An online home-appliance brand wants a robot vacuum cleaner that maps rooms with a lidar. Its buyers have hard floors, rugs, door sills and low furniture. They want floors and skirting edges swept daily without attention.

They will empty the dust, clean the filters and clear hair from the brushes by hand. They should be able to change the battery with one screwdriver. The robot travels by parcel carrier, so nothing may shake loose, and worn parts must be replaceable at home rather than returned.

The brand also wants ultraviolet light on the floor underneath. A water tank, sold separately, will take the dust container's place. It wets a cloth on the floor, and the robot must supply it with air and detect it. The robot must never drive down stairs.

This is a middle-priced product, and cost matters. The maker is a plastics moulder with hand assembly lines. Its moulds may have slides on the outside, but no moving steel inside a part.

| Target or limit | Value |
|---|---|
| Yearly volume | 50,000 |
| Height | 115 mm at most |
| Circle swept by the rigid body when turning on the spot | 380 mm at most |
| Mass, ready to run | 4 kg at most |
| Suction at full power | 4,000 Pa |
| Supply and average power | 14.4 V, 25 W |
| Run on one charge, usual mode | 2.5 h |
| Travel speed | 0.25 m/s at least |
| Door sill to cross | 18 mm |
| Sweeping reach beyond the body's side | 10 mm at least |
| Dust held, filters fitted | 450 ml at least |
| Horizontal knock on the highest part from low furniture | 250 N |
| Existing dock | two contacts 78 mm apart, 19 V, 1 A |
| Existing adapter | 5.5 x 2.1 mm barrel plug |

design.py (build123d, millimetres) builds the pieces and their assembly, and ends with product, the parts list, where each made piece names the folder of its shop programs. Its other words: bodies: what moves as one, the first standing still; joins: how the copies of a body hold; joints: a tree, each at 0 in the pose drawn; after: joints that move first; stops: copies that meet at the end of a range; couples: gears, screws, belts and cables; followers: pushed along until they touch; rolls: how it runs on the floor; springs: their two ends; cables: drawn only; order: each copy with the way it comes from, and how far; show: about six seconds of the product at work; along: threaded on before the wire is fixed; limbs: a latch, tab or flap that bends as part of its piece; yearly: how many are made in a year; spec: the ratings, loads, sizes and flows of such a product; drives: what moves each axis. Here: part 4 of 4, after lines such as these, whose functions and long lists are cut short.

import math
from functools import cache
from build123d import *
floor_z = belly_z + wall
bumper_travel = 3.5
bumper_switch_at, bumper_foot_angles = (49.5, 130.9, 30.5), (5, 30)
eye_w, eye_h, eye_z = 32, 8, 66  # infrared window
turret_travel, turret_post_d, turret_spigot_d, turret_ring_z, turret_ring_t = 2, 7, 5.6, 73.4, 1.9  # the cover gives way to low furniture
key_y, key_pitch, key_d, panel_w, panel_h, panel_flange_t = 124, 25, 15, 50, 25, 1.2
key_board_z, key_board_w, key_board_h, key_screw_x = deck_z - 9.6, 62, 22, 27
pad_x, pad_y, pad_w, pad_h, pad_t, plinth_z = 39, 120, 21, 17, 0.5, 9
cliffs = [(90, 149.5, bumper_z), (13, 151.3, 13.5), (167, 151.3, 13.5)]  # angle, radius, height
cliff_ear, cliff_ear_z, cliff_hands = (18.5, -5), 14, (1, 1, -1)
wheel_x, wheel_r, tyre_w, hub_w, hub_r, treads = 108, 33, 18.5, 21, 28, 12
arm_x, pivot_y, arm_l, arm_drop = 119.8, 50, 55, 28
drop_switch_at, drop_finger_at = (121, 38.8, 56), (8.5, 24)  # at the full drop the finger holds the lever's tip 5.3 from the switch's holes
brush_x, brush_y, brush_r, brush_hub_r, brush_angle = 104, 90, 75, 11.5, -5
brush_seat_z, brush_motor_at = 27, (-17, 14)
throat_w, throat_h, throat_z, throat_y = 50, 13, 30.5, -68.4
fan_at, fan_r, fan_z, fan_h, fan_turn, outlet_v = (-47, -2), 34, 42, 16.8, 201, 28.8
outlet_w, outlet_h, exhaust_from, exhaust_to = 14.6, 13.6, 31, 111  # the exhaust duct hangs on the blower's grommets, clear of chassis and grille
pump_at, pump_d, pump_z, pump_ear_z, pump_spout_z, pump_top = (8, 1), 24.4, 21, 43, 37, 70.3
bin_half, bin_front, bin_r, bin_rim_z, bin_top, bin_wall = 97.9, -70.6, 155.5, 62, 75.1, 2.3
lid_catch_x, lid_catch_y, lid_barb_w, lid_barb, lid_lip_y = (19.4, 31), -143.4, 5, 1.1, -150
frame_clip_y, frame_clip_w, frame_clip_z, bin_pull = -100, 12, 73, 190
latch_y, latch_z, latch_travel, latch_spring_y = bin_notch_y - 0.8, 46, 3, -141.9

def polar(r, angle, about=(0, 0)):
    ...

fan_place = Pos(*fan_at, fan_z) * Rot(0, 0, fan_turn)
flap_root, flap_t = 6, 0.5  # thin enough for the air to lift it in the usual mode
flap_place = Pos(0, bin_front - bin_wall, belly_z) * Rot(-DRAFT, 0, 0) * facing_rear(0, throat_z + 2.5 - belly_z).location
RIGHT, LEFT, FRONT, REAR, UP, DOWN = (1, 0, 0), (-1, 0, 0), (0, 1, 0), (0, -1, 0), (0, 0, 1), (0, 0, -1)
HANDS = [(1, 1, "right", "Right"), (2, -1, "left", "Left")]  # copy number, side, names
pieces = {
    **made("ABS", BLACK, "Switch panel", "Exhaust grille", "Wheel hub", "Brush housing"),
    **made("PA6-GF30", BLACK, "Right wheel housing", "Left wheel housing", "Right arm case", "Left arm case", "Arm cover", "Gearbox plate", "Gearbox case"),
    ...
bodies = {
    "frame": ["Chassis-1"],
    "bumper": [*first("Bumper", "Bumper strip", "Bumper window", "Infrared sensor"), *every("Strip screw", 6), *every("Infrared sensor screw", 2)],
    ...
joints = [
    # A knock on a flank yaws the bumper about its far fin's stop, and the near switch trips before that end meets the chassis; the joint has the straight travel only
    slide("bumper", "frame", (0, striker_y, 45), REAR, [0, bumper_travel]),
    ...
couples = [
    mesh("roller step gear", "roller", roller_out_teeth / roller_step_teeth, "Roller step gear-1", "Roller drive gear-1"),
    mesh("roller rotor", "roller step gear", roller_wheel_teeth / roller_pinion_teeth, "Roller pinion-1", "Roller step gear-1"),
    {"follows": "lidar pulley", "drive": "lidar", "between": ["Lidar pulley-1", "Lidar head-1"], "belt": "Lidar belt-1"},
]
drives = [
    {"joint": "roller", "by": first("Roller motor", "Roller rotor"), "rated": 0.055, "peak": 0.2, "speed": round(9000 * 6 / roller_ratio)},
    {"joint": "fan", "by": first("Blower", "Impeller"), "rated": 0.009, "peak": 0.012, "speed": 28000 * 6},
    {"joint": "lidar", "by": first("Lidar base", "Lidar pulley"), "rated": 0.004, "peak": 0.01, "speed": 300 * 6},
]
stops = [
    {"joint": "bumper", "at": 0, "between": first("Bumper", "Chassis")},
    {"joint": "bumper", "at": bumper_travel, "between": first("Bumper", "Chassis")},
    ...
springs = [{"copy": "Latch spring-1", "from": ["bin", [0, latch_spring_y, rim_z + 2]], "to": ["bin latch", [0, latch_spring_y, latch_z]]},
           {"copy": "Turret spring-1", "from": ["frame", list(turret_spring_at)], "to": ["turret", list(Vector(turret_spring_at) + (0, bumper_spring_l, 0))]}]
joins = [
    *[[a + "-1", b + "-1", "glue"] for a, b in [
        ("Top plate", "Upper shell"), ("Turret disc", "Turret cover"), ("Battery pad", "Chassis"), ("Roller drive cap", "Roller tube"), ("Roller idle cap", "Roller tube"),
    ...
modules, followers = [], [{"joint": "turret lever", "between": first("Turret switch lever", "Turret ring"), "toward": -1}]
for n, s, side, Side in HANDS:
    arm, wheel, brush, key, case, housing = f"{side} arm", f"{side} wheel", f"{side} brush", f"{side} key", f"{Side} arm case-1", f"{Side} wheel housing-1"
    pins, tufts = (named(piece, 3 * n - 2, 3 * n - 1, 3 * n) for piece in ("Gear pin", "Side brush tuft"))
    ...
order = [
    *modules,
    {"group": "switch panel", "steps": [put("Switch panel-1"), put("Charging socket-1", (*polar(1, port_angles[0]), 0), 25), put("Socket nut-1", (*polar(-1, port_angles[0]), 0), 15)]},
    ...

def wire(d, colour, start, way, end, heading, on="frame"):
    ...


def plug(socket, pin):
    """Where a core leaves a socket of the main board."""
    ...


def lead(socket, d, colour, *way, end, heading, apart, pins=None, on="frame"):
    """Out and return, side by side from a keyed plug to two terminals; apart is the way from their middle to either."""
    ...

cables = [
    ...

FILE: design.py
    wire(1, "red", plug("pump", 1), [(2, 38, 57), (-6, 18, 57), (-9, 8, 64), (-7, 2, 71)], (pump_at[0] - 8.25, pump_at[1], pump_top + 1.8), RIGHT),
    wire(1.4, "black", plug("pads", 3), [(37.5, 105.5, 57), (35.5, 113, 57), (32.5, 117, 47), (30, 118.5, 30)], (pad_x - pad_w / 2 + 1.2, pad_y, floor_z + pad_t), DOWN),
    wire(1.4, "red", plug("pads", 1), [(32, 106.5, 59), (18, 111, 57), (-5, 111, 48), (-23, 113, 44), (-29.5, 116.5, 30)], (pad_w / 2 - pad_x - 1.2, pad_y, floor_z + pad_t), DOWN),
    *lead("front cliff", 1.2, "yellow", (24, 109, 57), (14, 130, 57), (2.5, 146, 51), end=(0, cliffs[0][1], cliffs[0][2] + cliff_ear_z + 5.5), heading=DOWN, apart=(1.5, 0, 0)),
    *lead("eye", 1.2, "white", (-36, 108, 58), (-30, 124, 61), (-20, 135, 62), (-3, 143, 65.5), end=(0, 156, eye_z), heading=FRONT, apart=(1.5, 0, 0), on="bumper"),
    *lead("keys", 1.2, "white", (-26, 96, 57), (-32, 82, 57), (-31, 68, 57), (-24, 61, 57), (-17, 68, 57), (-17, 85, 57), (-17, 103, 57), (-12, 114, 55.5), (-4.5, 121, 55.5), end=(0, key_y, key_board_z - 5.7), heading=UP, apart=(3, 0, 0), pins=(4, 1)),
]
for _, s, side, _ in HANDS:
    hand = lambda *points: [(s * x, y, z) for x, y, z in points]
    cliff_angle = 90 + s * (cliffs[1][0] - 90)
    cables += [
        *lead(f"{side} wheel", 1.8, "orange", *hand((69.5, 55.5, 57), (77, 53, 61), (84, 50.5, 55)), end=(s * (arm_x - 34.7), pivot_y, wheel_r + 10), heading=DOWN, apart=(0, 2, 0), pins=(1, 2), on=f"{side} arm"),
        *lead(f"{side} drop", 1, "blue", *hand((72, 72, 60), (90, 60, 66), (106, 42, 70), (116, 34, 69)), end=(s * (drop_switch_at[0] - 2.54), drop_switch_at[1] - 4.4, drop_switch_at[2] + 3.1), heading=DOWN, apart=(2.54, 0, 0)),
        *lead(f"{side} cliff", 1.2, "yellow", *hand((73, 82, 59), (98, 79, 60), (121, 78, 58), (133.5, 66, 57.5), (141, 48, 57), (146, 37, 49)), end=(*polar(cliffs[1][1], cliff_angle), cliffs[1][2] + cliff_ear_z + 5.5), heading=DOWN, apart=(*polar(1.5, cliff_angle + 90), 0)),
        *lead(f"{side} brush", 1, "red", *hand((68.5, 92.5, 60), (74, 95.5, 66)), end=(s * (brush_x + brush_motor_at[0] - 6), brush_y + brush_motor_at[1] - 4, brush_seat_z + 31), heading=DOWN, apart=(-s * 2, 3, 0)),
        *lead(f"{side} bumper", 1, "white", *hand((47.5, 107.5, 57), (49, 114, 50), (49.5, 118, 37.5)), end=(s * bumper_switch_at[0], bumper_switch_at[1] - 5, bumper_switch_at[2] + 2.9), heading=FRONT, apart=(5.08, 0, 0)),
    ]

product = {
    "name": "Robot vacuum cleaner with lidar",
    "yearly": 50000,
    "pieces": pieces,
    "bodies": bodies,
    "joins": joins,
    "joints": joints,
    "stops": stops,
    "couples": couples,
    "drives": drives,
    "springs": springs,
    "limbs": [{"name": "inlet flap", "of": "Inlet flap-1", "box": [[-30, -13, -1], [30, flap_root, 2]], "at": list((flap_place * Pos(0, flap_root, flap_t / 2)).position), "axis": LEFT, "range": [0, 60]},
              {"name": "lid catch", "of": "Bin lid-1", "box": [[-lid_catch_x[1] - 0.2, lid_lip_y - 1, 56], [lid_catch_x[1] + 0.2, lid_catch_y + 1.4, 76]], "at": [0, lid_catch_y + 1.4, bin_top - 0.65], "axis": LEFT, "range": [0, 5], "after": {"bin latch": latch_travel, "bin": bin_pull}}],
    "followers": followers,
    "rolls": {"along": FRONT, "wheels": [["right wheel", "Tyre-1"], ["left wheel", "Tyre-2"], ["caster wheel", "Caster wheel-1"]]},
    "cables": cables,
    "order": order,
    "show": [
        {"move": {"right key": 0.3}, "seconds": 0.3},
        {"move": {"right key": 0, "lidar": 360, "fan": -1440, "inlet flap": 60}, "seconds": 0.7},
        {"move": {"roll": 300, "roller": -2160, "right brush": 1080, "left brush": -1080, "lidar": 1800, "fan": -7200}, "seconds": 2.5, "steady": True},
        {"move": {"bumper": bumper_travel, "turret": turret_travel}, "seconds": 0.3},
        {"move": {"bumper": 0, "turret": 0, "roll": 180, "caster swivel": 180, "roller": -2880, "right brush": 1440, "left brush": -1440, "lidar": 2520, "fan": -10080}, "seconds": 1.2},
        {"move": {"inlet flap": 0, "bin latch": latch_travel}, "seconds": 0.3},
        {"move": {"bin": 40}, "seconds": 0.8},
    ],
    "spec": {
        "size": [330, 330, 102], "grams": 3500, "volts": 14.4, "watts": 25, "run_hours": 2.5,  # the size is the body's, without the side brushes
        "loads": [{"joint": "turret", "newtons": 250}],  # low furniture, met at full speed, drives it against its stop
        "flows": [{"of": "air", "bar": 0.04, "in": [0, throat_y + 5, throat_z], "out": list((fan_place * Pos(exhaust_to - 4, outlet_v, fan_h / 2)).position), "open": {"inlet flap": 60}}],
    },
}
